We sell household appliances online, ship them as single parcels and pay for every return.
We need a robot vacuum and mop to go with the dock that we already make, at 200,000 a year.

1. It vacuums carpets and hard floors, and mops the hard ones. Carpet with a pile of up to 8 mm must stay dry.
2. It drives under furniture 115 mm clear of the floor and between chair legs 400 mm apart, and turns on the spot between walls 420 mm apart (soft bristles aside).
3. It crosses door thresholds of 18 mm and doesn't drive forward off a stair.
4. Suction is 10 kPa. It holds at least 250 ml of dust and 45 ml of water.
5. It sweeps a square room corner to within 25 mm of its point. On at least one side it mops to within 5 mm of a wall that the body touches.
6. It travels at 0.25 m/s or more, and runs for 5 hours on a charge at its quiet setting. The battery stays under 100 Wh, for parcel rules.
7. It finds its way in the dark, and feels a touch anywhere across its front.
8. The robot backs into the dock. The dock has two contacts, 93 mm apart and 68 mm above the floor (20 V, 1 A); a water nozzle 98 mm to the robot's left and 74 mm up, pointing along its travel; an infrared beacon in the middle; and a suction port in its floor, 30 mm ahead of the robot's centre, that draws the dust out.
9. It ships with its battery fitted and truly off. A robot that arrives flat must start on the dock.
10. In its carton it survives a drop of 800 mm. It weighs no more than 4.2 kg.
11. Owners clear hair and change brushes, filter and pads without tools, and the battery with a screwdriver.
12. With the dust container out, the 12 mm test finger of IEC 60335 can't reach the fan.

# The design

**What the house does to it**

I allow for 3.7 kg, or 36 N. At worst two wheels carry it all, 18 N each. The hardest moment is the threshold: a tyre of 35 mm radius on an 18 mm edge has a lever of √(35² − 17²) = 31 mm, so it needs 18 N × 0.031 m = 0.56 N m. Carpet is milder: drag of a fifth of the weight is 7 N, or 0.13 N m a wheel.

**Round, because it must turn**

A square front would reach corners better, but at this width its half diagonal is 250 mm, so it sweeps 500 mm where 420 is allowed. A round body of 353 mm with its wheels 6 mm behind the centre turns within 365 mm.

From front to rear lie the caster, the battery, the roller, the bin and the fan, with a wheel on each side and two mops behind. The battery's weight ahead of the wheels keeps the caster down. The deck is at 87 mm. A camera would save the turret's 17 mm but needs light, so I take a spinning lidar and a total height of 104 mm.

The side brush has a radius of 83 mm and sits 150.2 mm from the centre, so it reaches 233.2 mm. The corner's point is 249.6 mm away when the body touches both walls, which leaves 16 mm.

**Six drives from one family of gears**

Wheels, mops, side brush and roller share a 12-tooth motor pinion and a first cluster; all but the roller share a second cluster. Meshing gears are always nylon on acetal, since unlike plastics wear each other less. Clusters and idler run on hardened 3 mm pins. At 92% a mesh:

- Wheel: 7 mN m × 50.9 × 0.78 = 0.28 N m, at 82 rpm or 0.3 m/s. Its peak is 0.7 N m, above the threshold's 0.56.
- Mop: 6 × 43.8 × 0.78 = 0.2 N m at 180 rpm. A pad pressed down with 3 N, at a friction of 0.8 and a mean radius of 45 mm, needs 0.11.
- Roller: 12 × 8.3 × 0.78 = 0.08 N m at 1,200 rpm. I allow 3 N of drag at 20 mm, or 0.06.
- Side brush: 2 × 35.6 × 0.78 = 0.055 N m at 200 rpm. Three tips dragging 0.15 N each need 0.04.

The lidar is different: gear noise would sit right under the deck, so a round belt turns it at 5:1. One thin bearing carries its head.

**Wheels that drop without robbing the mops**

Each wheel's gear case is its swing arm and drops 30 mm. A stronger spring would grip better on thresholds, but it would lift the body off its pads. I use 10 N on a lever 31.6 mm high, which gives 10 × 31.6 / 54.1 = 5.8 N at the tyre, and about 6.6 N with the arm's weight. I estimate 7.9 N on each tyre while mopping, so the arms should stay on their stops. The axle runs in two ball bearings of 6 mm bore, with the tyre's middle over the inboard one.

**From the floor to the fan**

The roller's housing hangs on pivots 65 mm ahead of it and floats 5 mm up and 1.7 mm down. A sliding seal to the bin would leak and clog, so a silicone bellows with one fold joins them. The dust room is about 143 × 38 × 54 mm; less the cover's finger grips, it holds some 280 ml.

The filter stands at the bin's rear, and a 40 W fan rated at 10 kPa draws through it. Four bars across the fan's inlet leave gaps of 4 mm. They take a third of its area, where two would take a sixth; but two leave gaps of 8 mm, through which the test finger's tapered tip stands out by over 5 mm, and the impeller starts 4.5 mm above the bars. A rubber flap keeps the dust in; the dock pulls it through the inlet and empties the bin by way of the roller's mouth, so the bin needs no second valve.

**Mops that lift and reach**

A dragged cloth only wipes, so I use two turning discs with 134 mm pads, 132 mm apart. At home they stop 43 mm short of the body's side. Discs large enough to cover the full width would be 176 mm across; to clear the tyres they would stick out some 215 mm behind the centre. Instead the right mop swings out by 58° about its own motor. A worm motor drives it through a toothed sector: 0.06 N m × 3.75 × 0.9 = 0.2 N m, against the 0.11 that the spinning pad gives back. A spring lets the pad yield to a wall.

For carpets each pad rises 9 mm. A lift motor apiece would do it; reversing the mop's own motor saves both. A one-way clutch then holds the spindle, and its cross pin climbs a ramp in the output gear. Spring and disc, about 5 N on a pitch of 27 mm, need 5 × 27 / 2π = 21 mN m. The clutch takes 0.34 N m and the drive can peak at 0.5, so it reverses at a third of the voltage.

A tank of 53 ml feeds a pump, which drips through slots in the discs.

**Feeling and seeing**

The bumper covers the front half, moves 4 mm and shades an optical switch on each side. Four drop sensors look down near the front and the sides. The front pair lies 27 mm ahead of the caster's contact, which is the room for stopping. Just after reversing, the caster still points forward and leaves only 9 mm, so the controller must start slowly.

**Power, off and flat**

Eight 18650 cells give 14.4 V × 5.2 Ah = 75 Wh. A slide switch under the lid cuts the supply for shipping. The dock also feeds the controller through a diode, so a flat robot wakes there. The price of a 20 W dock is a full charge of about four hours at best.

**What 200,000 a year asks of the shapes**

Nearly every plastic piece earns a mould. The top cover and the bumper are ABS, 2.8 mm thick, and most inner walls are 2 mm, with draft. Gear cases are glass-filled nylon, which holds pins and bearings. The bin is clear polycarbonate, so that owners see when it is full. Tyres are TPE moulded over their hubs. Axles are cold headed, gaskets die-cut, and the plate under the battery is stamped steel. Motors, bearings, fan, battery, pump and sensors are bought.

**Wires**

The main board lies across the front with its sockets along the edges. Leads to the rear pass round the bin's well. Those to the wheel arms and the right mop have slack at their joints, and the top cover's three have service loops.

**Building it and opening it**

Wheel, roller, brush and mop drives are built aside. The roller's enters the chassis from below and the others from above, as do fan, tank, lidar and board. The top cover is plugged in and closed, then the bumper goes on. Turned over, the robot takes its battery and bottom cover.

The owner unlatches the roller's guard, pulls off the side brush and the magnetic mop discs, and lifts out the bin with its filter. The battery is behind ten screws.

**Check against the brief**

1. Pick-up and mopping: to be tested on each floor. Dry carpet: to be tested. The lift is 9 mm, 1 mm more than the pile, but wet tufts hang, and only motor and gear friction hold the pad up. Should either wet the pile, the pads need shorter tufts or the ramps a flat top.
2. Height 104 mm, width 353 mm, turning circle 365 mm: met.
3. Threshold: to be tested. The torque suffices, but the edge asks for a friction of 31 / 17 = 1.8, so the tread must hook onto it. Rubber alone grips at about 1, so the tyres have square blocks, with grooves 5 mm wide and 3 mm deep that run straight across the tyre. Two staggered rows would roll more quietly, but the blocks of one would keep the edge out of the other's grooves. The edge sinks 2.3 mm into such a groove, where a tapered one of 3.4 by 1.8 mm would take 1.5 mm of it, and the block above then bears on the threshold's top. Whether the blocks hold or fold is for a trial to show; they may hum on hard floors. Also, 18 mm is above the caster's axle, so the sloped underside and the round fork must slide up. Stairs: to be tested, for stopping in 27 mm, and in 9 mm after reversing. Nothing looks down behind, so reversing relies on the map.
4. Suction: the fan is rated at 10 kPa; at the mouth, missed, since bars, filter and leaks can only take from that. How much they take is to be tested. So I ask the buyer: is 10 kPa meant at the fan? If not, the fan must be stronger by that loss and will drain the battery sooner; the model doesn't have such a fan. Dust 280 ml and water 53 ml: met.
5. Corner: 16 mm with the brush turned into it, or 21 mm driving straight in along a wall on the right: met. Wall: the pad ends 0.6 mm inside the body's widest line: met, on the right only. The controller stops the pump while that mop is out.
6. Speed 0.3 m/s: met. Running time 75 / 14 W = 5.4 h when new, with little left for ageing: not shown, since the 14 W is an estimate and 15 W would use up the margin. The draw must be measured; if it is higher, the cells must hold more, within the 100 Wh. Battery 75 Wh: met.
7. Finding its way in the dark: met by the lidar. Touch: to be tested at the bumper's ends. On the turret, which stands above the bumper: missed; its cap needs a sprung mount and a switch, which the model lacks.
8. Dock positions: met, with contacts 93 mm apart and 64 to 71 mm up, the water port 98 mm to the left and 74 mm up, the receiver in the middle and the roller 30 mm ahead. Emptying past the flap: to be tested.
9. Shipping off: met, as the slide switch turns off the transistor in the battery's line. Starting flat: met, as the dock's 20 W covers the controller's supply of 5 V × 2 A = 10 W.
10. Mass: 3.7 kg is an allowance, under the limit of 4.2; the pieces must be added up to show it. Drop: to be tested; the turret's cap stands on narrow posts, 1 mm above the spinning head, so the carton's upper pad must bear on the deck and be hollow over the turret; the carton isn't drawn yet.
11. Upkeep: met, with snaps, magnets and hook tape for the hand, and screws only at the battery.
12. Finger: met. Its tip is rounded to a radius of 2 mm, so within 2 mm of its end it is as thick as the 4 mm gaps, and from there it only widens. It sticks within the bars, which are 2 mm thick, and the 4.5 mm from there to the impeller leave room for bars that give a little under a push.

design.py (build123d, millimetres) builds the pieces and their assembly, and ends with product, the parts list, where each made piece names the folder of its shop programs. Its other words: bodies: what moves as one, the first standing still; joins: how the copies of a body hold; joints: a tree, each at 0 in the pose drawn; stops: copies that meet at the end of a range; couples: gears, screws, belts and cables; followers: pushed along until they touch; rolls: how it runs on the floor; springs: their two ends; cables: drawn only; order: each copy with the way it comes from, and how far; show: about six seconds of the product at work; along: threaded on before the wire is fixed; slings: cloth or cord fast to two bodies; bends: pressed aside as the other moves; limbs: a latch, tab or flap that bends as part of its piece; yearly: how many are made in a year; spec: the ratings, loads, sizes and flows of such a product; drives: what moves each axis. Part 1 of 5:

FILE: design.py
"""Round robot vacuum and mop. The front is toward -y, the robot's left toward +x."""
import math

from build123d import *


SIDES, HANDS = (1, -1), {1: "left", -1: "right"}
WALL = 2
DRAFT = 0.6
SHUT_OFF = 3.5  # the lean of edges where the halves of a mould shut on each other
INNER_R, OUTER_R = 0.9, 2.4  # where two walls meet
PLAY = 0.2  # between moulded pieces
GATE_ROOM = 0.4  # a relief for the stub of a neighbour's gate
SEAT_LAND, BEARING_EDGE = 2.8, 0.3  # a seat's straight length; the radius of a thin ball bearing's outer edges
LARGE, SMALL = 2.9, 2.2  # thread-forming screws
BOSS_R = {LARGE: 3.1, SMALL: 2.4}
PILOT_R = {LARGE: 1.15, SMALL: 0.9}
CLEAR_R = {LARGE: 1.7, SMALL: 1.3}

# Skin
BODY_R, BAND_R = 174.5, 176.5
HEIGHT, DECK, SKIRT, BELLY = 104, 87, 22, 13
FLOOR_LOW, FLOOR = 23, 26  # the chassis's floor
SHELL, LID_T = 2.8, 2.4
EDGE_R = 5
DECK_R, LEDGE_R, LEDGE = 156.5, 166, 83
SHOULDER = [(150, -6), (164.5, 2), (184.5, 14)]  # where the rear wall steps in behind the bumper
VENTS, VENT_HIGH = range(43, 64, 4), 1.6
VENT_COLUMNS = [(21, 36.3), (37.7, 52.5)]  # degrees behind the wheel line
CONTACT_ANGLE, CONTACT_W, CONTACT_LOW, CONTACT_TOP, CONTACT_T, CONTACT_SCREW_R = 15.5, 19, 64, 71, 0.4, 164
PORT_ANGLE, PORT_Z, PORT_R, PORT_RIM = 56, 74, 4, 0.8
REAR_WINDOW, REAR_WINDOW_Y, REAR_WINDOW_Z, PANE_T = (28, 11), 172.6, 50, 1  # the dock receiver looks through it
DOME_R, DOME_TOP = 9, 84  # over the mop motors' encoders, under the lid
LID_HALF, LID_FRONT, LID_REAR, LID_BOW, LID_GAP = 124, -25, 92, 12, 0.4
LID_CORNERS = (27, 33)
TRAY_LOW, TRAY, SCOOP = 79.9, 82.5, 7.5  # floor of the lid's recess, width of the finger scoop behind it
MAGNETS = [(s * x, y) for s in SIDES for x, y in ((110, 0), (45, 78))]
MAGNET_R, MAGNET_H = 3, 2
SWITCH_AT, SWITCH_PITCH, SWITCH_Z, SWITCH_TRAVEL = (-88, 12), 20, 76, 3
LIDAR_AT = (0, -68)
TURRET_R, TURRET_FOOT, SLOT_LOW, SLOT_TOP = 35.5, 78, 89, 98
FRONT_SLOT, SIDE_SLOT = 55, (-25, 80)  # degrees: half of the front slot, and the ends of those behind the two posts
TURRET_SCREW_R, TURRET_SCREW_ANGLES = 43, (-90, 25, 155)
KEY_R, KEY_PITCH, KEY_W, KEY_D = 132, 7.7, 20, 17  # three keys on an arc about the body's centre
KEY_SCREWS = [(s * 33, -130) for s in SIDES]
KEY_BOARD_Z, BOARD_T = 75.5, 1.6

# Bumper
BUMPER_LOW, BUMPER_TOP, BUMPER_LIP_R, BUMPER_TRAVEL = 20, 87.5, 161, 4
BAND_TOP, BAND_SPAN = 28.5, 87.5
BUMPER_END = [(150, -14), (177.5, 1.5)]
BUMPER_SCREW_R, BUMPER_SCREW_ANGLES = 171, (0, 30, -30, 59, -59, 82, -82)
STRIP_R, STRIP_TOP, STRIP_SEAT, JOGGLE_TOP = 167.2, 22, 21.7, FLOOR_LOW - PLAY
PEG_R, PEGS = 2, [(s * x, y) for s in SIDES for x, y in ((73, -144.5), (160.5, -9))]  # guide the bumper
SENSOR_PEGS = [(s * 5.2, 5.7) for s in SIDES]  # locate the bumper's sensors
WINDOW_W, WINDOW_H, WINDOW_Z, WINDOW_Y, WINDOW_CORNER = 55, 30, 59.5, -167.5, 7
SIDE_WINDOW_Y, SIDE_WINDOW_W, SIDE_WINDOW_H, SIDE_WINDOW_Z = -58.7, 53.5, 13.5, 47.5
LEAF_T, LEAF_LOW, LEAF_H, LEAF_ROOT, LEAF_Y, LEAF_BEND_R = 0.25, 28, 10, 20, -157, 2
LEAF_LEGS, LEAF_BENDS, LEAF_PILOT = (12, 25.5, 4), (10, -40), 6.7

# Underside
CHASSIS_FRONT_R, CHASSIS_REAR_R = 167, 171.2
FLAT_R, COVER_R, COVER_T = 143, 163, 1.8
COVER_SCREWS = [(60.5, -126.5), (-60.5, -126.5), (110, -79), (146, 49.5)]
COVER_SEAT, MIDDLE_SCREW, MIDDLE_SEAT = 18.6, (0, 49.5), 15.6
CLIFF_R, CLIFF_ANGLES, CLIFF_L, CLIFF_W = 157, (-73, -107, -10.5, -169.5), 28, 8
RIM_NOTCHES = [(-73, 13), (-107, 13), (-11.5, 13), (-168.5, 13), (-26, 8), (-154, 8)]  # middle and span, degrees
CARPET_AT, CARPET_R = (-40, -116), 6.5
STEP_Y, STEP_Z = 37.5, FLOOR_LOW - COVER_T  # behind the right wheel the underside steps up, so that the swung mop can rise
STEP_SCREW, STEP_SEAT, SCREW_CUP_R = (-146, 49.5), 23.8, 4.8
TOWERS = [(s * x, y) for s in SIDES for x, y in ((90, -133), (159, 28), (49, 126))]  # carry the top cover
TOWER_TOP, DECK_RIBS, SPRUE_AT = 73, (55, 85, 115), (0, 27)
COVER_SPRUE, COVER_SPRUE_R = (0, -14), 3  # drilled out under the lid

# Gearing: the gearboxes share their pinion and clusters
PRESSURE_ANGLE, SHIFT, BACKLASH = 20, 0.3, 0.08
FINE, MEDIUM, COARSE = 0.5, 0.6, 0.8  # modules
PINION, FIRST, SECOND = 12, 40, 44  # teeth
WHEEL_TEETH, MOP_TEETH, BRUSH_TEETH, IDLER_TEETH, ROLLER_TEETH, SECTOR_TEETH = 50, 43, 35, 34, 30, 45
FIRST_SPAN, SECOND_SPAN = FINE * (PINION + FIRST) / 2, MEDIUM * (PINION + SECOND) / 2
ROOM = 10.8  # between a gear case's floor and its lid
NEAR, FAR = (0.6, 5.4), (5.9, 10.2)  # the two planes of teeth
THRUST_FACE = FAR[1] + 0.25  # bosses on the lid hold the gears' faces, with their gates, off it
GATE_LUG_R, CLUSTER_GATE = 1.5, (4.7, 0)
PIN_R, PIN_L, PIN_FOOT = 1.5, 13.8, -0.9
PIN_BOSS_R, PIN_BOSS_H, PIN_SEAT = 2.7, 2, 2.4  # a boss on the floor grips each pin; its seat in the lid leaves 0.3 of end play
HUB_START, FIRST_FACE = PIN_BOSS_H + 0.15, 2.6
MOTOR_SCREW, MOTOR_BOSS_R, MOTOR_SHAFT_R = 8.5, 3.2, 1
MOTOR_370, MOTOR_385, MOTOR_500, MOTOR_300 = (12.2, 30.8), (13.85, 37.8), (16, 19.5), (12.2, 12.3)  # radius, length
ENCODER_R, ENCODER_H = 6, 3.6

# Drive wheels
WHEEL_X, WHEEL_Y, TYRE_R, TYRE_W, TREAD_BLOCKS, RIM_R = 116, 6, 35, 22, 18, 28
ARM_X, ARM_SLANT, ARM_DROP = 129.8, 7.5, 35.3  # 30 mm at the wheel
ARM_END_R, ARM_PIVOT_R, JOURNAL_R, TRUNNION_R = 22.9, 15.3, 14.1, 4
ARM_SCREWS = [(36.5, 14.2), (36.5, -14.2), (-24, 0)]
LEVER_L, LEVER_W, LEVER_LEAN = 33, 11, 17
HOOD_IN, HOOD_STEP, HOOD_OUT, HOOD_FRONT, HOOD_REAR, HOOD_SHORT, HOOD_TOP = 101, 131.4, 147, -67, 46, 38, 74
HOOD_SCREWS = [(104.5, -71.5), (96.5, 8), (151.5, 8)]
SPRING_X, SPRING_POST_Y, SPRING_R, SPRING_WIRE, SPRING_PEG_R = 136.3, 32, 4, 0.7, 1.9
SHORT_POST = 32

# Caster
CASTER_AT, CASTER_WELL_R, CASTER_TRAIL, CASTER_R, CASTER_W = (0, -132.5), 24.5, 9, 12.5, 21
CASTER_ROOF, CASTER_TOP, STEM_R = 33, 43, 2.5

# Roller
ROLLER_X, ROLLER_Y, ROLLER_R, ROLLER_L, CORE_R, CORE_HEX, DRIVE_HEX = -8, -30, 20, 156, 10, 15, 6.8
VANE_TWIST, VANE_ANGLES, BRISTLE_ANGLES, TUFTS = 64, (0, 40, 180, 220), (110, 290), 17
CHAMBER_R, FLANGE_Z = 21.5, 15
FLOAT_Y, FLOAT_Z, FLOAT_ARMS, FLOAT_ARM_W, FLOAT_PIN_R = -95, 20.8, (-74, 74), 4.4, 2
FLOAT_DIP, FLOAT_RISE, FLOAT_RELIEF = 1.5, 4.4, 0.7  # degrees: the roller sinks 1.7 mm and rises 5 mm
THROAT_W, THROAT_LOW, THROAT_TOP, INLET_LOW, INLET_TOP = 60, 29, 40, 33, 48
BOOT_NECK, BOOT_BARB, BOOT_FLANGE, BOOT_FOLD, BOOT_COLLAR, BOOT_BEAD = 0.7, 1.4, 2.8, 8, 1, 2  # how far each stands out from the air's way
ROLLER_BOX_X, ROLLER_MOTOR_REACH, ROLLER_BOX_LEAN = 83, 38, 17
ROLLER_BOX_SCREWS, ROLLER_BOX_SCREW_Z = (-45.5, -10.5), 20
GUARD = (-98, 80.5, -61, 14)
GUARD_LOW, GUARD_FLAT = 5, (-52, -3)
BLISTER, BLISTER_FLAT = (99.3, -48.2, -7.8), (-38, -22)  # under the roller's gear case: its end, front and rear
LATCHES, LATCH_W = (-70, 54), 17
HOOK_W = 7  # at the root of a snap hook
LIP_SCREWS = [(ROLLER_X + 45.5 * (k - 1.5), -7.5) for k in range(4)]
MOUTH_HALF, SKID_LOW, SKID_W, CORD_BAR_W = 15.5, 3.8, 2.4, 1.6
LIP_T, LIP_LEG, LIP_SEAT, LIP_CUP_R = 0.9, 3.6, 6, 3.1

# Side brush
BRUSH_AT, BRUSH_R, BRUSH_ANGLE, DISH_R, DISH_TOP, DISH_BREAK_R = (-121, -89), 83, -106, 46, 20.6, 29
BRUSH_BOX_Z, BRUSH_BOX_ANGLE, BRUSH_MOTOR_REACH, BRUSH_HEX = 39.8, -30, 42, 6
BRUSH_HUB, BEAD_R, BEAD_H, DISH_RING = (10, 18.5), 3.6, 1.3, (11, 12.4)
BRUSH_ARM = [(5, 12.4, 6, 3.8), (22, 11.6, 4.6, 3.4), (36, 9.4, 4, 3.2)]  # radius, height, width, thickness
BRISTLES = [(28, 10.65, 2.2, 1.5), (38, 9.1, 2.4, 1.6), (52, 6, 4, 2.6), (68, 2.7, 5, 2.6), (BRUSH_R, 1.3, 6.4, 2.6)]

# Mops
MOP_X, MOP_Y, PAD_R, PAD_HOLE_R, DISC_R, MOP_RECESS_R = 66, 96, 67, 15.5, 63.5, 70.5
PAD_TOP, DISC_HUB_TOP, MOP_HUB_R, MOP_HEX, MOP_STEM_TOP = 8, 14.5, 13.2, 6.8, 29.5
MOP_LIFT, LIFT_TURN, DIP_TURN, MOP_SWING = 9, 120, 20, 58  # the pads can also sink 1.5 mm under the wheels' plane
MOP_BOX_Z, MOP_BOX_ANGLE, MOP_MOTOR_REACH = 44.8, 48.5, 45.3
SPINDLE_R, SPINDLE_TOP, MOP_SHAFT_R, CROSS_PIN_R, CROSS_PIN_Z, MOP_TOWER_TOP = 5.5, 60.5, 7.5, 1, 52.5, 79.5
NOSE_R, SPINDLE_BORE, SPINDLE_MAGNET_H, SPINDLE_PLAY = 10.5, 2.7, 5, 0.18
SEAL_R, SEAL_T, SEAL_LEDGE = 8.5, 3, 1.2  # lip seal 11 x 17 x 3
CLUTCH_R, CLUTCH_L, CLUTCH_PIN_R, CLUTCH_PIN_L = 4, 6, 2, 11.8  # roller clutch HF0406
LIFT_SENSOR_R, LIFT_SENSOR_Z = 14, 57.5
SWING_MOTOR_ANGLE, SWING_MOTOR_WAY, BRACKET_Z, BRACKET_POSTS = 200, 150, 53.5, [(-134, 51), (-85, 37)]
WORM_BOX, WORM_SCREWS, SECTOR_HUB_R = (-5.5, 13.5, 12, 11), [(10, s * 3.5) for s in SIDES], 15.4  # the box's ends, width and height
YIELD_PEG_R, YIELD_PEG_ANGLE, YIELD_ANCHOR, YIELD_Z, YIELD_SPRING_R, YIELD_WIRE = 24, 135, (-4, 17), 53, 3.1, 0.6
HOME_R, HOME_ANGLE = 21.3, 23.5  # the swing's home sensor, from its pivot

# Bin, air and water
BIN_HALF, BIN_FRONT, BIN_REAR, BIN_CORNER, BIN_TOP, BIN_WALL = 73, 5, 62, 11, 82.2, 1.6
WELL_GAP, WELL_WALL, BIN_HOOK_Y, BIN_HOOK_L = 1.4, 3.2, 30, 8
THICK_FOAM, THIN_FOAM, THIN_GAP = 2, 1.5, 1  # gaskets: the thick ones are squeezed to 1.4, the thin ones to 1
FILTER = (118, 12, 53)
FAN_AT, FAN_Z, FAN_SCREW_R, FAN_SCREW_ANGLES, FAN_INLET_R = (0, 122), 46, 42, (135, 225, 315), 14
FAN_BARS = (-9, -3, 3, 9)  # bars across the inlet keep even a fingertip from the impeller while the bin is out
SEAT_HALF, SEAT_TOP, PLENUM_TOP, SEAT_SCREWS = 37, 44, 75, [(s * 42, 112) for s in SIDES]
AIR_WINDOW = (-32.5, 32.5, 30.7, 69)
FLAP_T, FLAP_LAPS = 1, (1, 1.5, 7)  # over the inlet's sides, sill and top
DUCT_R, DUCT_START, DUCT_END, DUCT_TOP = (143, 168.6), 41, 36, 68
DUCT_SCREWS = [(62, 124), (105.6, 91)]
TANK = [(115, 48, 3), (133.5, 48, 3), (133.5, 40.5, 3), (162, 40.5, 3), (155.5, 64, 60), (135.6, 97.4, 3), (115, 82, 3)]
TANK_FACE, TANK_FACE_W, TANK_ARM = 134.6, 12, [(119, 76, 3), (140, 86, 3), (122, 116, 40)]  # an arm reaches over the duct to the water port
TANK_Z, TANK_TOP, TANK_LID_T, TANK_SCREWS = 31, 78, 1.4, [(131, 54), (141, 66)]
TANK_OUTLET, TANK_OUTLET_Z, OVERFLOW_AT, OVERFLOW_R, VALVE_R = (121, 58), 74.5, (125, 76), 2.1, 2.6
HOSE_R, HOSE_BORE, HOSE_BEND, NIPPLE_R, NIPPLE_BORE, NIPPLE_L, HOSE_Z = 2, 1.25, 8, 1.5, 0.5, 5, 77
PUMP_R, PUMP_GRIP = 8.5, 6
PUMP_AT, DRIPS, SPEAKER_AT, SPEAKER_R = (88, 26), [(s * 47, 73) for s in SIDES], (-132, 72), 14

# Electrics
BATTERY_Y, BATTERY, BATTERY_Z, BATTERY_ROOF = -85.5, (134, 37.5, 37.5), 18, 59
PACK_SOCKET = (53, BATTERY_Y - 8)
FORK_Y, CABLE_FORKS = 10, [(78.6, 88.6), (-78.6, -82.8)]  # the notches' sides
PLATE_T, LINER_T, PLATE_SCREWS = 1.2, 0.2, [(s * x, y) for s in SIDES for x, y in ((56, -113), (45, -63.8))]
BOARD_Z = 64
BOARD_SCREWS = [(s * x, y) for s in SIDES for x, y in ((92, -72), (36, -134))]
LIDAR_SCREWS = [(s * x, y) for s in SIDES for x, y in ((34, -7), (20, -31))]  # from the lidar's axis
LIDAR_MOTOR, BELT_Z, BELT_R, DRUM_R, PULLEY_R, TABLE_Z = (-42, 22), 72.5, 0.75, 26, 4.6, 77
PULLEY_LIP, PULLEY_HALF, PULLEY_GROOVE, PULLEY_BORE = 1, 2, 0.8, 2.05  # bonded to the shaft with retaining compound
OBSTACLE_Z, OBSTACLE_SCREWS = 45, [(s * 14, -143.5) for s in SIDES]
WALL_SENSOR_SCREW, WALL_SENSOR_Z = (-152.5, -57), 39
RECEIVER_SCREWS, LEVEL_AT = [(s * 16, 162.4) for s in SIDES], (62, 61)


# Outlines


def polar(r, angle, about=(0, 0)):
    return about[0] + r * math.cos(math.radians(angle)), about[1] + r * math.sin(math.radians(angle))


def lean(height, angle=SHUT_OFF):
    return height * math.tan(math.radians(angle))


def bearing_to(a, b):
    return math.degrees(math.atan2(b[1] - a[1], b[0] - a[0]))


def meeting(a, ra, b, rb, side):
    """The point that lies ra from a and rb from b."""
    d = math.dist(a, b)
    return polar(ra, bearing_to(a, b) + side * math.degrees(math.acos((ra * ra + d * d - rb * rb) / (2 * ra * d))), a)


def face_of(edges):
    face = Face(Wire(edges))
    return face if face.normal_at().Z > 0 else -face


def disc(r, at=(0, 0)):
    return Face(Wire.make_circle(r, Plane(origin=(*at, 0))))


def discs(r, places):
    return [disc(r, at) for at in places]


def polygon(*corners):
    """A corner with a third number is rounded to that radius."""
    edges, ends = [], []
    for k, (x, y, *r) in enumerate(corners):
        here = Vector(x, y)
        back, on = ((Vector(*corners[i % len(corners)][:2]) - here).normalized() for i in (k - 1, k + 1))
        half = math.radians(back.get_angle(on)) / 2
        reach = r[0] / math.tan(half) if r and r[0] else 0
        ends.append((here + back * reach, here + on * reach))
        if reach:
            edges.append(Edge.make_three_point_arc(ends[-1][0], here + (back + on).normalized() * (r[0] / math.sin(half) - r[0]), ends[-1][1]))
    return face_of(edges + [Edge.make_line(ends[k - 1][1], ends[k][0]) for k in range(len(ends)) if (ends[k - 1][1] - ends[k][0]).length > 1e-6])


def rect(x0, x1, y0, y1, r=0):
    (x0, x1), (y0, y1) = sorted((x0, x1)), sorted((y0, y1))
    return polygon((x0, y0, r), (x1, y0, r), (x1, y1, r), (x0, y1, r))


def oblong(w, h, r=0, at=(0, 0)):
    return rect(at[0] - w / 2, at[0] + w / 2, at[1] - h / 2, at[1] + h / 2, r)


def hexagon(flats, r=0):
    return polygon(*[(*polar(flats / math.sqrt(3), 60 * k), r) for k in range(6)])


def hull(*circles, grow=0):
    """A band drawn tight round circles ((x, y), r); those that it doesn't touch are passed over."""
    circles = [(at, r + grow) for at, r in circles]
    outmost = [max(range(len(circles)), key=lambda i: sum(p * q for p, q in zip(circles[i][0], polar(1, a))) + circles[i][1]) for a in range(0, 360, 3)]
    ring = [circles[i] for k, i in enumerate(outmost) if i != outmost[k - 1]]
    leaves = [bearing_to(a, b) - math.degrees(math.acos((ra - rb) / math.dist(a, b))) for (a, ra), (b, rb) in zip(ring, ring[1:] + ring[:1])]
    edges = []
    for k, (at, r) in enumerate(ring):
        start, end, (to, to_r) = leaves[k - 1], leaves[k], ring[(k + 1) % len(ring)]
        edges.append(Edge.make_three_point_arc(polar(r, start, at), polar(r, start + (end - start) % 360 / 2, at), polar(r, end, at)))
        edges.append(Edge.make_line(polar(r, end, at), polar(to_r, end, to)))
    return face_of(edges)


def slot(a, b, r):
    return hull((a, r), (b, r))


def band(r0, r1, a0, a1, about=(0, 0), round_ends=False):
    """Part of a ring, from angle a0 to a1."""
    edges = [Edge.make_three_point_arc(*(polar(r, a, about) for a in (a0, (a0 + a1) / 2, a1))) for r in (r0, r1)]
    for a, way in ((a0, -90), (a1, 90)):
        inner, outer, tip = polar(r0, a, about), polar(r1, a, about), polar((r1 - r0) / 2, a + way, polar((r0 + r1) / 2, a, about))
        edges.append(Edge.make_three_point_arc(inner, tip, outer) if round_ends else Edge.make_line(inner, outer))
    return face_of(edges)


def swung(outline, angle, at=(0, 0)):
    return Pos(*at) * Rot(0, 0, angle) * outline


def both(points):
    """Points of the left half, and back along their mirror images."""
    return [*points, *((-x, *rest) for x, *rest in reversed(points))]


def teeth(module, count, shift):
    """Involute spur teeth, one of them on +x."""
    pressure, pitch = math.radians(PRESSURE_ANGLE), module * count / 2
    base, tip, root = pitch * math.cos(pressure), pitch + module * (shift + (0.9 if shift > 0 else 1)), pitch - module * (1.25 - shift)
    thick = module * (math.pi / 2 + 2 * shift * math.tan(pressure) - BACKLASH * (1 if shift > 0 else 2))
    involute = lambda a: math.tan(a) - a
    half = lambda r: math.degrees(thick / (2 * pitch) + involute(pressure) - involute(math.acos(min(base / r, 1))))
    low = base if base > root + 0.1 else root
    edges = []
    for a in (360 * k / count for k in range(count)):
        for way in SIDES:
            edges.append(Edge.make_three_point_arc(*(polar(r, a + way * half(r)) for r in (low, (low + tip) / 2, tip))))
            if low > root:
                edges.append(Edge.make_line(polar(root, a + way * half(low)), polar(low, a + way * half(low))))
        edges.append(Edge.make_line(polar(tip, a - half(tip)), polar(tip, a + half(tip))))
        edges.append(Edge.make_line(polar(root, a + half(low)), polar(root, a + 360 / count - half(low))))
    return face_of(edges)


def tip_r(module, count, shift=-SHIFT):
    return module * (count / 2 + 1 + shift)


# Features

FRONT = Plane.XZ  # sketch in x and z; heights run toward -y
FLANK = Plane.YZ  # sketch in y and z; heights run toward +x


def radial(angle):
    """Sketch across and up, seen from outside at that angle; heights are radii."""
    return Plane(origin=(0, 0, 0), x_dir=(*polar(1, angle + 90), 0), z_dir=(*polar(1, angle), 0))


def prisms(outlines, start, end, draft=DRAFT, on=Plane.XY):
    """Outlines as drawn at height start, narrowing by the draft toward end; with the usual draft, straight if 3 high or less."""
    out = []
    for face in (f for outline in (outlines if isinstance(outlines, list) else [outlines]) for f in outline.faces()):
        solid = Solid.extrude(Pos(0, 0, start) * face, (0, 0, end - start))
        if abs(draft) >= 1 or draft and abs(end - start) > 3:
            solid = solid.draft([f for f in solid.faces() if f.bounding_box().size.Z > 0.1], Plane((0, 0, start), z_dir=(0, 0, end - start)), draft)
        out.append(on.location * solid)
    return out


def lathed(profile, at=(0, 0), start=0, arc=360):
    """A profile of (radius, height) about an upright axis."""
    return Pos(*at) * Rot(0, 0, start) * Solid.revolve(FRONT.location * polygon(*profile), arc, Axis.Z)


def lofted(*sections, on=Plane.XY):
    """Straight from one (outline, height) to the next."""
    return on.location * Solid.make_loft([(Pos(0, 0, z) * outline).outer_wire() for outline, z in sections], ruled=True)


def pad(outlines, start, end, draft=DRAFT, on=Plane.XY):
    add(prisms(outlines, start, end, draft, on))


def pocket(outlines, start, end, draft=DRAFT, on=Plane.XY):
    add(prisms(outlines, start, end, draft, on), mode=Mode.SUBTRACT)


def bore(outlines, start, end, on=Plane.XY):
    """A hole through a wall, or a seat: no draft."""
    pocket(outlines, start, end, 0, on)


def level(some, z):
    """The edges that lie at that height."""
    return [edge for edge in some if all(abs((edge @ t).Z - z) < 0.001 for t in (0, 0.3, 1))]


def rounded(solids, z, r=INNER_R):
    """The solids with their edges at that height rounded."""
    return [solid.fillet(r, level(solid.edges(), z)) for solid in solids]


def round_root(z, r=INNER_R):
    """Rounds the corner where the last feature stands on a face at that height."""
    fillet(level(edges(Select.LAST), z), r)


def seat_shape(r, shoulder, mouth, flare):
    """A bearing's seat: straight next to its shoulder, then drafted, with a lead-in at its mouth."""
    way, taper = math.copysign(1, mouth - shoulder), flare * (abs(mouth - shoulder) - SEAT_LAND) / 9
    return lathed([(0, shoulder), (r, shoulder), (r, shoulder + way * SEAT_LAND), (r + taper, mouth - way * 0.4), (r + taper + flare, mouth), (0, mouth)])


def seat(r, shoulder, mouth):
    remove(seat_shape(r, shoulder, mouth, 0.3))


def spigot(r, shoulder, tip):
    add(seat_shape(r, shoulder, tip, -0.3))


def remove(solids):
    add(solids, mode=Mode.SUBTRACT)


def bosses(places, foot, top, screw=LARGE, deep=8.2):
    """Screw bosses that stand (or hang) from foot to top, with blind pilot holes."""
    pad(discs(BOSS_R[screw], places), top, foot, -DRAFT)
    pocket(discs(PILOT_R[screw], places), top, top - math.copysign(deep, top - foot))


def posts(*sets):
    """Screw bosses on hollow pedestals, cored from under the chassis floor; a set is (places, top)."""
    each = lambda r, start, end, draft: [solid for places, top in sets for solid in prisms(discs(r, places), top - start, end(top), draft)]
    add(each(4, 8.4, lambda top: FLOOR, -DRAFT) + each(BOSS_R[LARGE], 0, lambda top: top - 8.4, -DRAFT))
    remove(each(2.4, 10, lambda top: FLOOR_LOW, -DRAFT) + each(PILOT_R[LARGE], 0, lambda top: top - 8.2, DRAFT))


def cups(places):
    """Hollow feet that sit over the chassis's short bosses and take a screw."""
    pad(discs(5.3, places), FLOOR, SHORT_POST + WALL)
    pocket(discs(3.5, places), FLOOR, SHORT_POST)
    bore(discs(CLEAR_R[LARGE], places), SHORT_POST, SHORT_POST + WALL)


def mirrored(part):
    with BuildPart() as other:
        add(part)
        mirror(about=Plane.YZ, mode=Mode.REPLACE)
    return other.part


def from_above(frame, point):
    """Where a point of a gearbox's own plan lies in the robot's."""
    place = (frame * Pos(*point)).position
    return place.X, place.Y


def in_plan(frame, points):
    """Where points of the robot lie in a gearbox's own plan."""
    return [from_above(frame.inverse(), point) for point in points]


# Places worked out from the sizes


def gear_train(output_teeth, reach=None, side=1):
    """Output, second cluster, first cluster and motor, in a gearbox's plan: in line, or folded to a shorter reach."""
    last = COARSE * (PINION + output_teeth) / 2
    if not reach:
        return [(0, 0), (last, 0), (last + SECOND_SPAN, 0), (last + SECOND_SPAN + FIRST_SPAN, 0)]
    second = polar(last, 18 * side)
    return [(0, 0), second, meeting(second, SECOND_SPAN, (reach, 0), FIRST_SPAN, -side), (reach, 0)]


def upright_frame(at, z, angle):
    """A gearbox with its motor on top: its own z points down from the inside of its floor."""
    return Plane(origin=(*at, z), x_dir=(*polar(1, angle), 0), z_dir=(0, 0, -1)).location


def flank_frame(x, at, angle):
    """A gearbox whose own z points outward; angle rises from the rear through the top."""
    return Plane(origin=(x, *at), x_dir=(0, *polar(1, angle)), z_dir=(math.copysign(1, x), 0, 0)).location


WHEEL_TRAIN = gear_train(WHEEL_TEETH)
ARM_FRAME = {s: flank_frame(s * ARM_X, (WHEEL_Y, TYRE_R), 180 - ARM_SLANT) for s in SIDES}
PIVOT_Y, PIVOT_Z = polar(WHEEL_TRAIN[3][0], 180 - ARM_SLANT, (WHEEL_Y, TYRE_R))
LEVER_TIP = polar(LEVER_L, 90 + LEVER_LEAN, (PIVOT_Y, PIVOT_Z))
ARM_ROOF = TYRE_R + ARM_END_R
LEVER_STOP = PIVOT_Y + (ARM_ROOF + WALL - PIVOT_Z) * math.tan(math.radians(ARM_DROP - LEVER_LEAN)) + LEVER_W / 2 / math.cos(math.radians(ARM_DROP - LEVER_LEAN))
HOOK_SEATS = (SPRING_PEG_R + 0.06 + SPRING_WIRE / 2, BOSS_R[SMALL] + 0.1 + SPRING_WIRE / 2)  # from the spring's ends to the peg's and the post's axes
SPRING_L, SPRING_POST_TOP = SPRING_POST_Y - LEVER_TIP[0] + sum(HOOK_SEATS), LEVER_TIP[1] + SPRING_R + 0.1
DROP_SWITCH_AT = (138.1, LEVER_STOP + 7.3)

BRUSH_TRAIN = gear_train(BRUSH_TEETH, BRUSH_MOTOR_REACH, 1)
BRUSH_FRAME = upright_frame(BRUSH_AT, BRUSH_BOX_Z, BRUSH_BOX_ANGLE)
BRUSH_LID_AT, BRUSH_EARS = [(-124, -71.4), (-81, -123), (-80, -94)], [(-83, -84), (-103, -125), (-140, -77)]
BRUSH_LID_SCREWS = in_plan(BRUSH_FRAME, BRUSH_LID_AT)

MOP_AT = {s: (s * MOP_X, MOP_Y) for s in SIDES}
MOP_TRAIN = {s: gear_train(MOP_TEETH, MOP_MOTOR_REACH, -s) for s in SIDES}
MOP_FRAME = {s: upright_frame(MOP_AT[s], MOP_BOX_Z, -90 + s * (90 - MOP_BOX_ANGLE)) for s in SIDES}
MOP_LID_SCREWS = {s: [(-16.8, s * 12.8), (36, -s * 15), (22.5, s * 14.3)] for s in SIDES}
MOP_EARS = [(44, 85), (109.5, 81.5), (88, 43.5)]
SWING_AT = from_above(MOP_FRAME[-1], MOP_TRAIN[-1][3])
SWING_MOTOR_AT = polar(COARSE * (SECTOR_TEETH + PINION) / 2, SWING_MOTOR_ANGLE, SWING_AT)
MOP_LID_Z = MOP_BOX_Z - ROOM - WALL
YIELD_POSTS = [from_above(MOP_FRAME[-1], at) for at in (polar(YIELD_PEG_R, YIELD_PEG_ANGLE, MOP_TRAIN[-1][3]), YIELD_ANCHOR)]
YIELD_HOOK, YIELD_POST_TOP = BOSS_R[SMALL] + 0.1 + YIELD_WIRE / 2, YIELD_Z + YIELD_SPRING_R + 0.1
YIELD_L = math.dist(*YIELD_POSTS) + 2 * YIELD_HOOK

IDLER_AT = polar(MEDIUM * (ROLLER_TEETH + IDLER_TEETH) / 2, -20)
ROLLER_TRAIN = [(0, 0), IDLER_AT, meeting(IDLER_AT, MEDIUM * (IDLER_TEETH + PINION) / 2, (ROLLER_MOTOR_REACH, 0), FIRST_SPAN, 1), (ROLLER_MOTOR_REACH, 0)]
ROLLER_FRAME = flank_frame(ROLLER_BOX_X, (ROLLER_Y, ROLLER_R), 90 - ROLLER_BOX_LEAN)
ROLLER_LID_SCREWS = [(-9.4, 8.7), (31.5, -14.5), (50, 8)]
ROLLER_ENDS = (ROLLER_X - ROLLER_L / 2, ROLLER_X + ROLLER_L / 2)

PORT_X = polar(BODY_R, PORT_ANGLE)[0]
BUMPER_SENSOR = {s: Pos(x, y + BUMPER_TRAVEL / 2) * Rot(0, 0, 45 * s) for s, (x, y) in zip(SIDES, PEGS[::2])}  # each feels the knocks on its own side
LEAF_SCREWS = [(s * (LEAF_ROOT + 5), LEAF_LOW + LEAF_H / 2) for s in SIDES]
KEYS = [polar(KEY_R, -90 + KEY_PITCH * k) for k in (-1, 0, 1)]
TURRET_SCREWS = [polar(TURRET_SCREW_R, a) for a in TURRET_SCREW_ANGLES]
BUMPER_SCREWS = [polar(BUMPER_SCREW_R, a - 90) for a in BUMPER_SCREW_ANGLES]
CONTACT_SCREWS = [polar(CONTACT_SCREW_R, 90 - s * CONTACT_ANGLE) for s in SIDES]
SWITCH_SCREWS = [(SWITCH_AT[0], SWITCH_AT[1] + s * SWITCH_PITCH / 2) for s in SIDES]
FAN_SCREWS = [polar(FAN_SCREW_R, a) for a in FAN_SCREW_ANGLES]
BIN_SPRUE = (0, (BIN_FRONT + BIN_REAR) / 2)
WELL_FRONT, WELL_REAR = BIN_FRONT - WELL_GAP - WELL_WALL, BIN_REAR + WELL_GAP + WELL_WALL
BEAD_Y = WELL_FRONT + 1.8


def about(centre, points):
    return [(centre[0] + x, centre[1] + y) for x, y in points]


# The skin


def skin_r(z):
    return BODY_R - (z - SKIRT) * math.tan(math.radians(DRAFT))


def lid_outline(grow=0, scoop=0):
    half, rear = LID_HALF + grow, LID_REAR + grow + scoop
    corners = [(-half, rear - LID_BOW), (-half, LID_FRONT - grow), (half, LID_FRONT - grow), (half, rear - LID_BOW)]
    outline = face_of([*(Edge.make_line(a, b) for a, b in zip(corners, corners[1:])), Edge.make_three_point_arc(corners[3], (0, rear), corners[0])])
    for r, y in zip(LID_CORNERS, (corners[1][1], corners[0][1])):
        outline = outline.fillet_2d(r + grow, [v for v in outline.vertices() if abs(v.Y - y) < 0.01 and abs(abs(v.X) - half) < 0.01])
    return outline


def key_outline(grow=0):
    return band(KEY_R - KEY_W / 2 - grow, KEY_R + KEY_W / 2 + grow, -90 - KEY_PITCH, -90 + KEY_PITCH, round_ends=True)


def bin_outline(grow=0):
    half, rear, cut = BIN_HALF + grow, BIN_REAR + grow, BIN_CORNER + 0.6 * grow
    return polygon(*both([(half, BIN_FRONT - grow, 5 + grow), (half, rear - cut, 4 + grow), (half - cut, rear, 4 + grow)]))


def vent_slots(side):
    """They flare outward, and their ends run across the robot."""
    half, inside = VENT_HIGH / 2, BODY_R - 2 * SHELL
    rows = [lathed([(inside, z - half + 0.1), (BAND_R, z - half - 0.05), (BAND_R, z + half + 0.05), (inside, z + half - 0.1)], start=90 - side * 45 - 35, arc=70) for z in VENTS]
    columns = prisms([rect(side * 90, side * 180, polar(BODY_R, a)[1], polar(BODY_R, b)[1]) for a, b in VENT_COLUMNS], SKIRT, DECK, 0)
    return [row & column for row in rows for column in columns]


def contact_windows():
    """As seen from behind."""
    inner, outer = (polar(way * (CONTACT_W / 2 + PLAY), -CONTACT_ANGLE, polar(r, 90 - CONTACT_ANGLE))[0] for way, r in ((-1, BODY_R - SHELL - 1.2), (1, BODY_R - 0.5)))
    return [rect(s * inner, s * outer, CONTACT_LOW - PLAY, CONTACT_TOP + PLAY) for s in SIDES]


def drum(inset=0):
    r, top = skin_r(DECK) - inset, DECK - inset
    edge = [(r, top - 1.3), (r - 1.3, top)] if inset else [(r, top, EDGE_R)]
    return lathed([(0, SKIRT), (BODY_R - inset, SKIRT), *edge, (0, top)], start=-90)


def under_deck():
    top = LEDGE_R + 0.2
    return lathed([(0, SKIRT), (top + lean(LEDGE - WALL - SKIRT, 3), SKIRT), (top, LEDGE - WALL), (DECK_R - WALL, LEDGE - WALL), (DECK_R - SHELL, DECK - SHELL, SHELL / 2), (0, DECK - SHELL)], start=90)


def rear_window_outline(grow=0):
    return oblong(REAR_WINDOW[0] + 2 * grow, REAR_WINDOW[1] + 2 * grow, 3 + grow, (0, REAR_WINDOW_Z))


def swing_relief():
    return prisms(band(BODY_R - 2 * SHELL, BODY_R - SHELL + 0.6, 130, 142), SKIRT, MOP_BOX_Z + WALL + 2)[0]  # room for the swung mop's gear case


def top_cover_moulding():
    behind = lambda inset: polygon(*both([*((x - inset / 2, y + inset) for x, y in SHOULDER), (190, 190)]))
    with BuildPart() as rear:
        add(drum())
        add(prisms(behind(0), SKIRT, DECK + 1), mode=Mode.INTERSECT)
        shoulders = [e for e in rear.edges() if e.center().Y < 12 and e.bounding_box().size.Z > 50 and abs(e.center().X) > 170]
        fillet(shoulders, 3)
    with BuildPart() as room:
        add(drum(SHELL))
        add(prisms(behind(SHELL + 0.3), SKIRT, DECK + 1), mode=Mode.INTERSECT)
        add(under_deck())
    with BuildPart() as cover:
        add(rear.part)
        add(lathed([(0, LEDGE - WALL), (LEDGE_R, LEDGE - WALL), (LEDGE_R, LEDGE), (DECK_R + 0.1, LEDGE), (DECK_R, DECK - 0.9, 1.1), (DECK_R - 0.9, DECK, 1.1), (0, DECK)], start=90))
        remove(room.part)
        # recess for the lid, with the finger scoop behind it
        add(lofted((lid_outline(LID_GAP + 1.5, 0.5), TRAY_LOW), (lid_outline(LID_GAP + WALL, SCOOP), DECK - 1.5)))
        remove(lofted((lid_outline(LID_GAP - 0.1), TRAY), (lid_outline(LID_GAP + 0.02, SCOOP * 1.2), DECK + 0.9)))
        pocket(polygon((0, LID_REAR + 2.6), (1.8, LID_REAR + 6), (-1.8, LID_REAR + 6)), DECK, TRAY + 1, 1)
        bore(bin_outline(WELL_GAP + 0.8) + oblong(2 * BIN_HALF + 8, 18, 1.5, (0, BIN_HOOK_Y)), TRAY_LOW, TRAY)
        pad(discs(MAGNET_R + 1.4, MAGNETS), TRAY_LOW, TRAY - MAGNET_H - 1.4)
        bore(discs(MAGNET_R + 0.03, MAGNETS), TRAY, TRAY - MAGNET_H)
        domes = [(s * SWING_AT[0], SWING_AT[1]) for s in SIDES]
        pad(discs(DOME_R, domes), TRAY, DOME_TOP, 20)
        bore(discs(ENCODER_R + 1, domes), TRAY_LOW, DOME_TOP - 1.8)
        bosses(SWITCH_SCREWS, TRAY_LOW, SWITCH_Z, SMALL, 5.6)
        bore(oblong(4.6, 4.6 + SWITCH_TRAVEL, 0.5, SWITCH_AT), TRAY_LOW, TRAY)
        ribs = [rect(s * (x - 0.7), s * (x + 0.7), LID_FRONT - 1, -math.sqrt((DECK_R - 1) ** 2 - x * x)) for s in SIDES for x in DECK_RIBS]
        pad(ribs + [rect(s * DECK_RIBS[0], s * DECK_RIBS[-1], y - 0.7, y + 0.7) for s in SIDES for y in (-55, -85)], DECK - SHELL, DECK - SHELL - 3)
        # well for the turret
        pad(disc(TURRET_R + 4.4, LIDAR_AT), DECK - SHELL, TURRET_FOOT + WALL)
        remove(lathed([(0, TURRET_FOOT), (TURRET_R + 2, TURRET_FOOT), (TURRET_R + 2.3, DECK - 1.8), (TURRET_R + 4, DECK), (0, DECK)], LIDAR_AT))
        bosses(about(LIDAR_AT, TURRET_SCREWS), DECK - SHELL, TURRET_FOOT + WALL, SMALL, 5.2)
        bore(key_outline(PLAY), DECK - SHELL, DECK)
        bosses(KEY_SCREWS, DECK - SHELL, KEY_BOARD_Z + BOARD_T, SMALL, 6)
        bosses([p for p in TOWERS if p[1] > 0], DECK - SHELL, TOWER_TOP, deep=11)
        bosses([p for p in TOWERS if p[1] < 0], LEDGE - WALL, TOWER_TOP)
        # rear wall: vents, charging contacts, the dock receiver's window, and the water port, which lies along the way into the dock
        remove(swing_relief())
        remove(vent_slots(1) + vent_slots(-1))
        pocket(contact_windows(), -160, -BAND_R, -DRAFT, FRONT)
        pocket(rear_window_outline(-2), -168, -BAND_R, -DRAFT, FRONT)
        bore(rear_window_outline(0.1), -REAR_WINDOW_Y, -BAND_R, FRONT)
        rim = lathed([(skin_r(z) + out, z) for out, z in ((-1, 60), (PORT_RIM, 60), (PORT_RIM, 81), (-1, 81))], start=PORT_ANGLE - 10, arc=20)
        add(rim & prisms(disc(PORT_R + 1.8, (PORT_X, PORT_Z)), -TANK_FACE, -BAND_R, 1, FRONT)[0])
        pocket(disc(PORT_R, (PORT_X, PORT_Z)), -TANK_FACE, -BAND_R, -1, FRONT)
        bosses(CONTACT_SCREWS, DECK - SHELL, CONTACT_TOP + BOARD_T, SMALL, 10.5)
    return cover.part


def make_top_cover():
    with BuildPart() as cover:
        add(top_cover_moulding())
        bore(disc(COVER_SPRUE_R, COVER_SPRUE), TRAY_LOW, TRAY)
    return cover.part


def make_rear_window():
    with BuildPart() as pane:
        pad(rear_window_outline(), 0, PANE_T)
    return pane.part


def make_lid():
    with BuildPart() as lid:
        pad(lid_outline(), DECK - LID_T, DECK)
        fillet(lid.edges().group_by(Axis.Z)[-1], 0.6)
        pad(lid_outline(-1, -4) - lid_outline(-2.2, -4), DECK - LID_T, TRAY)
        pad([disc(MAGNET_R + 1.2, at) - disc(MAGNET_R + 0.03, at) for at in MAGNETS], DECK - LID_T, DECK - LID_T - MAGNET_H)
    return lid.part


def turret_slots(reach):
    """What cuts the slots from the front, the left, the right and the rear."""
    front, side, rear = polar(TURRET_R, FRONT_SLOT)[1], polar(TURRET_R, SIDE_SLOT[0])[1], polar(TURRET_R, SIDE_SLOT[1])[0]
    opening = lambda a, b: rect(a, b, SLOT_LOW + 0.1, SLOT_TOP - 0.1, 1.5)
    return [prisms(opening(-front, front), 16, reach, -0.5, FRONT), *(prisms(opening(side, 26), s * 20, s * reach, -0.5, FLANK) for s in SIDES),
            prisms([opening(s * rear, s * 29.5) for s in SIDES], -20, -reach, -0.5, FRONT)]


def make_turret_cap():
    with BuildPart() as cap:
        add(lathed([(0, HEIGHT), (TURRET_R - 0.15, HEIGHT, 3), (TURRET_R + 0.15, TURRET_FOOT), (TURRET_R - WALL + 0.15, TURRET_FOOT), (TURRET_R - WALL - 0.15, HEIGHT - WALL, 1), (0, HEIGHT - WALL)], start=90))
        pad(disc(TURRET_R + 4) + [hull((polar(TURRET_R - 11, a), 14), (at, 3.4)) for a, at in zip(TURRET_SCREW_ANGLES, TURRET_SCREWS)] - disc(TURRET_R - 1), TURRET_FOOT, TURRET_FOOT + WALL)
        bore(discs(CLEAR_R[SMALL], TURRET_SCREWS), TURRET_FOOT, TURRET_FOOT + WALL)
        for slots in turret_slots(TURRET_R + 1):
            remove(slots)
    return cap.part


def make_key_strip():
    under, board = DECK - SHELL, KEY_BOARD_Z + BOARD_T
    with BuildPart() as strip:
        pad(key_outline(), under, DECK - 0.2)
        pad(key_outline(2), under, board, 0)
        pocket(key_outline(0.4), board, under - 0.8, 0)
        pad(discs(KEY_D / 2, KEYS), DECK - 0.2, DECK + 0.3)
        fillet(strip.edges().group_by(Axis.Z)[-1], 0.4)
        pad(discs(2, KEYS), under - 0.8, board + 5.25, 0)  # plungers over the 5 mm switches
    return strip.part


def bumper_section(out):
    """The bumper's wall, with the rubbing band standing out by that much."""
    outer = [(BODY_R + out, BUMPER_LOW), (BODY_R + out - 0.1, BAND_TOP), (skin_r(BAND_TOP + 2.5), BAND_TOP + 2.5)]
    return [*outer, (skin_r(BUMPER_TOP), BUMPER_TOP, EDGE_R), (BUMPER_LIP_R, BUMPER_TOP, 0.4), (BUMPER_LIP_R, BUMPER_TOP - WALL),
            (skin_r(BUMPER_TOP) - SHELL, BUMPER_TOP - WALL - 0.5, EDGE_R - SHELL), *((r - SHELL, z) for r, z in reversed(outer))]


def window_outline(grow=0):
    return oblong(WINDOW_W + 2 * grow, WINDOW_H + 2 * grow, WINDOW_CORNER + grow, (0, WINDOW_Z))


def window_recess(inset=0):
    """The flared hollow round the front window; with an inset, the back of its wall."""
    floor, mouth = -WINDOW_Y - inset, BAND_R + 1 - inset
    return lofted((window_outline(1 + inset), floor), (rect(-66 - inset, 66 + inset, WINDOW_Z - 26 - inset, WINDOW_Z + 18.5 + inset, 9 + inset), mouth), on=FRONT)


def side_window_outline(grow=0):
    """As seen from the side."""
    return oblong(SIDE_WINDOW_W + 2 * grow, SIDE_WINDOW_H + 2 * grow, 5 + grow, (SIDE_WINDOW_Y, SIDE_WINDOW_Z))


def side_window_shell(near, far):
    """What lies between two depths under the bumper's skin."""
    return lathed([(skin_r(z) - depth, z) for depth, z in ((near, 25), (near, 65), (far, 65), (far, 25))], start=182, arc=40)


def side_window(grow, near, far, draft=0.5):
    return side_window_shell(near, far) & prisms(side_window_outline(grow), -144, -180, draft, FLANK)[0]

def make_bumper():
    with BuildPart() as bumper:
        add(lathed([p for p in bumper_section(0) if not BUMPER_LOW < p[1] < LEDGE], start=170, arc=200))
        add(prisms(polygon(*both([*BUMPER_END, (190, -190)])), BUMPER_LOW, BUMPER_TOP + 1), mode=Mode.INTERSECT)
        # the rubbing band runs out on a slant at both ends
        reach = BAND_R * math.cos(math.radians(BAND_SPAN))
        run_out = prisms(polygon((-190, BUMPER_LOW - 1), (-reach + 1, BUMPER_LOW - 1), (-reach - 11, BAND_TOP + 6), (-190, BAND_TOP + 6)), -190, 190, 0, FLANK)[0]
        add(lathed([(BODY_R - 1, BUMPER_LOW), *bumper_section(BAND_R - BODY_R)[:2], (BODY_R - 0.5, BAND_TOP + 3), (BODY_R - 1, BAND_TOP + 3)], start=180, arc=180) & run_out)
        remove(lathed([(BODY_R - 3, BUMPER_LOW), (BAND_R - SHELL - 0.2, BUMPER_LOW), (BAND_R - SHELL - 0.4, BAND_TOP - 2), (BODY_R - 3, BAND_TOP - 0.2)], start=185, arc=170))
        inside = lathed([(0, SKIRT), (BODY_R - 1, SKIRT), (skin_r(LEDGE) - 1, LEDGE), (0, LEDGE)], start=90)
        add(window_recess(SHELL) & inside)
        remove(window_recess())
        bore(window_outline(0.1), 160, BAND_R, FRONT)
        remove(side_window(0.05, -1, SHELL + 1, -0.5))
        remove(side_window(1.6, -1, 1, -0.5))
        bore(band(STRIP_R, BAND_R - SHELL - 0.2 + GATE_ROOM, -92.5, -87.5), BUMPER_LOW, JOGGLE_TOP)  # for the strip's gate
        lug = hull(((BUMPER_SCREW_R, 0), BOSS_R[SMALL]), ((BODY_R - 0.7, 0), 1.4))
        pad([swung(lug, a - 90) for a in BUMPER_SCREW_ANGLES], BAND_TOP, JOGGLE_TOP)
        pocket(discs(PILOT_R[SMALL], BUMPER_SCREWS), JOGGLE_TOP, BAND_TOP)
    return bumper.part


def bumper_play(at, r):
    """Where a point of the bumper can go: back, to either side, or between. The springs centre it in the front corner."""
    half = BUMPER_TRAVEL / 2
    return hull(*((place, r) for place in about(at, [(0, 0), (half, half), (0, BUMPER_TRAVEL), (-half, half)])))


def make_bumper_strip():
    with BuildPart() as strip:
        outline = band(STRIP_R, BAND_R - SHELL - 0.5, 185.3, 354.7) + band(STRIP_R, BODY_R - SHELL - 0.3, 181.7, 358.3)
        pad(outline, BUMPER_LOW, STRIP_TOP)
        pad([slot(at, polar(STRIP_R + 0.4, bearing_to((0, 0), at)), 3.4) for at in PEGS], BUMPER_LOW, FLOOR_LOW - PLAY)  # tabs, between chassis and bottom cover
        pad(discs(PEG_R, PEGS[1::2]), STRIP_TOP, FLOOR)
        pad(discs(PEG_R, PEGS[::2]), STRIP_TOP, FLOOR + 7)  # these two are the flags of the bumper's sensors
        # joggles sink the screws' heads
        pad([band(STRIP_R, BAND_R - SHELL - 0.5, a - 91.4, a - 88.6) for a in BUMPER_SCREW_ANGLES], STRIP_TOP, JOGGLE_TOP)
        bore([slot(at, polar(BAND_R, a - 90), 2.3) for a, at in zip(BUMPER_SCREW_ANGLES, BUMPER_SCREWS)], BUMPER_LOW, STRIP_SEAT)
        bore(discs(CLEAR_R[SMALL], BUMPER_SCREWS), STRIP_SEAT, JOGGLE_TOP)
    return strip.part


def make_front_window():
    with BuildPart() as pane:
        pad(window_outline(), 0, SHELL - PLAY, on=FRONT)
        pad(window_outline(2), 0, -1.2, on=FRONT)
    return pane.part


def make_side_window():
    with BuildPart() as pane:
        add(side_window(2, SHELL, SHELL + 1.2, 0))
        add(side_window(0, SHELL - 1.2, SHELL))
    return pane.part


def cliff_outline(angle, grow=0):
    return swung(oblong(CLIFF_W + 2 * grow, CLIFF_L + 2 * grow, 1 + grow, (CLIFF_R, 0)), angle)


def wheel_opening(side, front):
    inner, step, outer = HOOD_IN + WALL, HOOD_STEP - WALL, HOOD_OUT - WALL
    return polygon(*[(side * x, y, 2) for x, y in ((inner, front), (outer, front), (outer, HOOD_SHORT - WALL), (step, HOOD_SHORT - WALL), (step, HOOD_REAR - WALL), (inner, HOOD_REAR - WALL))])


def mop_recess(grow=0):
    """Behind this line the chassis is the underside, and the discs can rise."""
    r, cusp = MOP_RECESS_R + grow, 10 - grow
    centre = (0, MOP_Y - math.sqrt((r + cusp) ** 2 - MOP_X ** 2))
    touch = polar(cusp, bearing_to(centre, MOP_AT[1]), centre)
    return disc(r, MOP_AT[1]) + disc(r, MOP_AT[-1]) + (polygon(*both([touch, MOP_AT[1], (MOP_X + 60, 190)])) - disc(cusp, centre))


def step_outline(grow=0):
    return rect(-BAND_R, -HOOD_IN - WALL, STEP_Y - grow, BAND_R)


def belly(inset=0):
    return lathed([(0, BELLY + inset), (FLAT_R - inset / 6, BELLY + inset), (COVER_R - 0.2 - inset, BELLY + 5.8 + inset * 0.5, 2 - inset), (COVER_R - inset, FLOOR_LOW), (0, FLOOR_LOW)], start=90)


def dish(inset=0):
    return lathed([(0, BELLY - 2), (DISH_R + 4 + inset / 2, BELLY - 2), (DISH_R + 4 + inset / 2, BELLY - 1.7 + inset), (24, DISH_TOP + inset, 50 + inset), (0, DISH_TOP + inset)], BRUSH_AT, start=200)


def rim_notch(middle, span):
    return band(COVER_R - 1.2 - COVER_T, COVER_R + 2, middle - span / 2, middle + span / 2)


def rim_notches():
    """In front of the drop sensors, and for the tabs of the bumper's strip."""
    return (prisms([rim_notch(*notch) for notch in RIM_NOTCHES], BUMPER_LOW - PLAY, FLOOR_LOW, -SHUT_OFF)
            + prisms([bumper_play(at, 5.6) for at in PEGS], BUMPER_LOW - PLAY, FLOOR_LOW, -SHUT_OFF))


def bottom_room():
    with BuildPart() as room:
        pad(rect(-BODY_R, BODY_R, -BODY_R, MOP_Y), BELLY + COVER_T, FLOOR_LOW, 0)
        pocket([mop_recess(COVER_T + 0.1), step_outline(COVER_T + 0.1)], BELLY, FLOOR_LOW, SHUT_OFF)  # the wheels' openings cut through these walls
        pocket(disc(CASTER_WELL_R + COVER_T, CASTER_AT), BELLY, FLOOR_LOW)
        fillet(level(edges(), BELLY + COVER_T), INNER_R)
        add(belly(COVER_T), mode=Mode.INTERSECT)
        remove(dish(COVER_T))
        pocket(discs(SCREW_CUP_R, COVER_SCREWS), BELLY, COVER_SEAT + COVER_T)
        pocket(disc(SCREW_CUP_R, MIDDLE_SCREW), BELLY, MIDDLE_SEAT + COVER_T)
        pad([rect(x - FLOAT_ARM_W / 2 - 0.3, x + FLOAT_ARM_W / 2 + 0.3, FLOAT_Y + 6, GUARD[2]) for x in FLOAT_ARMS], BELLY + COVER_T - FLOAT_RELIEF, BELLY + COVER_T + 1)  # under the roller's arms
    return room.part


def make_bottom_cover():
    inner = BELLY + COVER_T
    x0, x1, y0, y1 = GUARD
    with BuildPart() as cover:
        add(belly())
        remove([dish(), *bottom_room().solids()])
        pocket(mop_recess(), BELLY, FLOOR_LOW)
        pocket(disc(CASTER_WELL_R, CASTER_AT), BELLY, FLOOR_LOW)
        pocket(step_outline(), BELLY, STEP_Z)
        pad(disc(SCREW_CUP_R, STEP_SCREW), FLOOR_LOW, STEP_SEAT + COVER_T)
        pocket(discs(3.2, COVER_SCREWS), BELLY, COVER_SEAT)
        pocket(disc(3.2, STEP_SCREW), BELLY, STEP_SEAT)
        pocket(disc(3.2, MIDDLE_SCREW), BELLY, MIDDLE_SEAT)
        bore(discs(CLEAR_R[LARGE], [*COVER_SCREWS, STEP_SCREW, MIDDLE_SCREW]), BELLY, STEP_SEAT + COVER_T)
        for side in SIDES:
            pocket(wheel_opening(side, -48.5) - rect(side * (HOOD_STEP - WALL), side * 150, 30, 50), FLOOR_LOW, BELLY, -DRAFT)
        pocket(rect(x0 - 0.8, x1 + 0.8, y0 - 0.8, y1 + 0.8, 3) + rect(x1, BLISTER[0] + 0.8, BLISTER[1] - 0.8, BLISTER[2] + 0.8, 1.5) + [oblong(LATCH_W + 2, 19.2, 1, (x, y1)) for x in LATCHES], DISH_TOP, BELLY, -DRAFT)
        pocket([disc(CARPET_R + PLAY, CARPET_AT), disc(9, BRUSH_AT), *(cliff_outline(a, PLAY) for a in CLIFF_ANGLES)], FLOOR_LOW, BELLY, -DRAFT)
        remove(rim_notches())
        bore(rim_notch(*RIM_NOTCHES[-1]) & disc(DISH_BREAK_R, BRUSH_AT), BUMPER_LOW - PLAY, BUMPER_LOW - 2)  # this notch opens into the dish, where it would leave a feather edge
        pad(disc(DISH_RING[1], BRUSH_AT) - disc(DISH_RING[0], BRUSH_AT), DISH_TOP + 0.5, DISH_TOP - 1.2)  # keeps hair off the side brush's post
        # cradles for the roller's pivots
        for x in FLOAT_ARMS:
            outside = x + math.copysign(3.6, x)
            pad(oblong(2.4, 9, 0, (outside, FLOAT_Y)), inner - 0.5, FLOOR_LOW)
            bore(slot((FLOAT_Y, FLOAT_Z), (FLOAT_Y, FLOOR + 5), FLOAT_PIN_R + 0.15), outside - 1.3, outside + 1.3, FLANK)
    return cover.part




def swing_slot(r):
    """The path of the right mop's spindle."""
    return band(MOP_MOTOR_REACH - r, MOP_MOTOR_REACH + r, MOP_BOX_ANGLE, MOP_BOX_ANGLE + MOP_SWING, SWING_AT, round_ends=True)


def inlet_outline(grow=0):
    return rect(-THROAT_W / 2 - grow, THROAT_W / 2 + grow, INLET_LOW - grow, INLET_TOP + grow, 3 + grow)


def air_outline():
    return rect(*AIR_WINDOW, 3)


def well_openings():
    """The inlet from the roller, with a rebate for the bellows' bead, and the way out to the fan."""
    cuts = ((inlet_outline(BOOT_COLLAR), WELL_FRONT - 1, BIN_FRONT), (inlet_outline(BOOT_BEAD), BEAD_Y, BIN_FRONT), (air_outline(), BIN_REAR, WELL_REAR + 1))
    return [prisms(window, -start, -end, -1, FRONT)[0] for window, start, end in cuts]
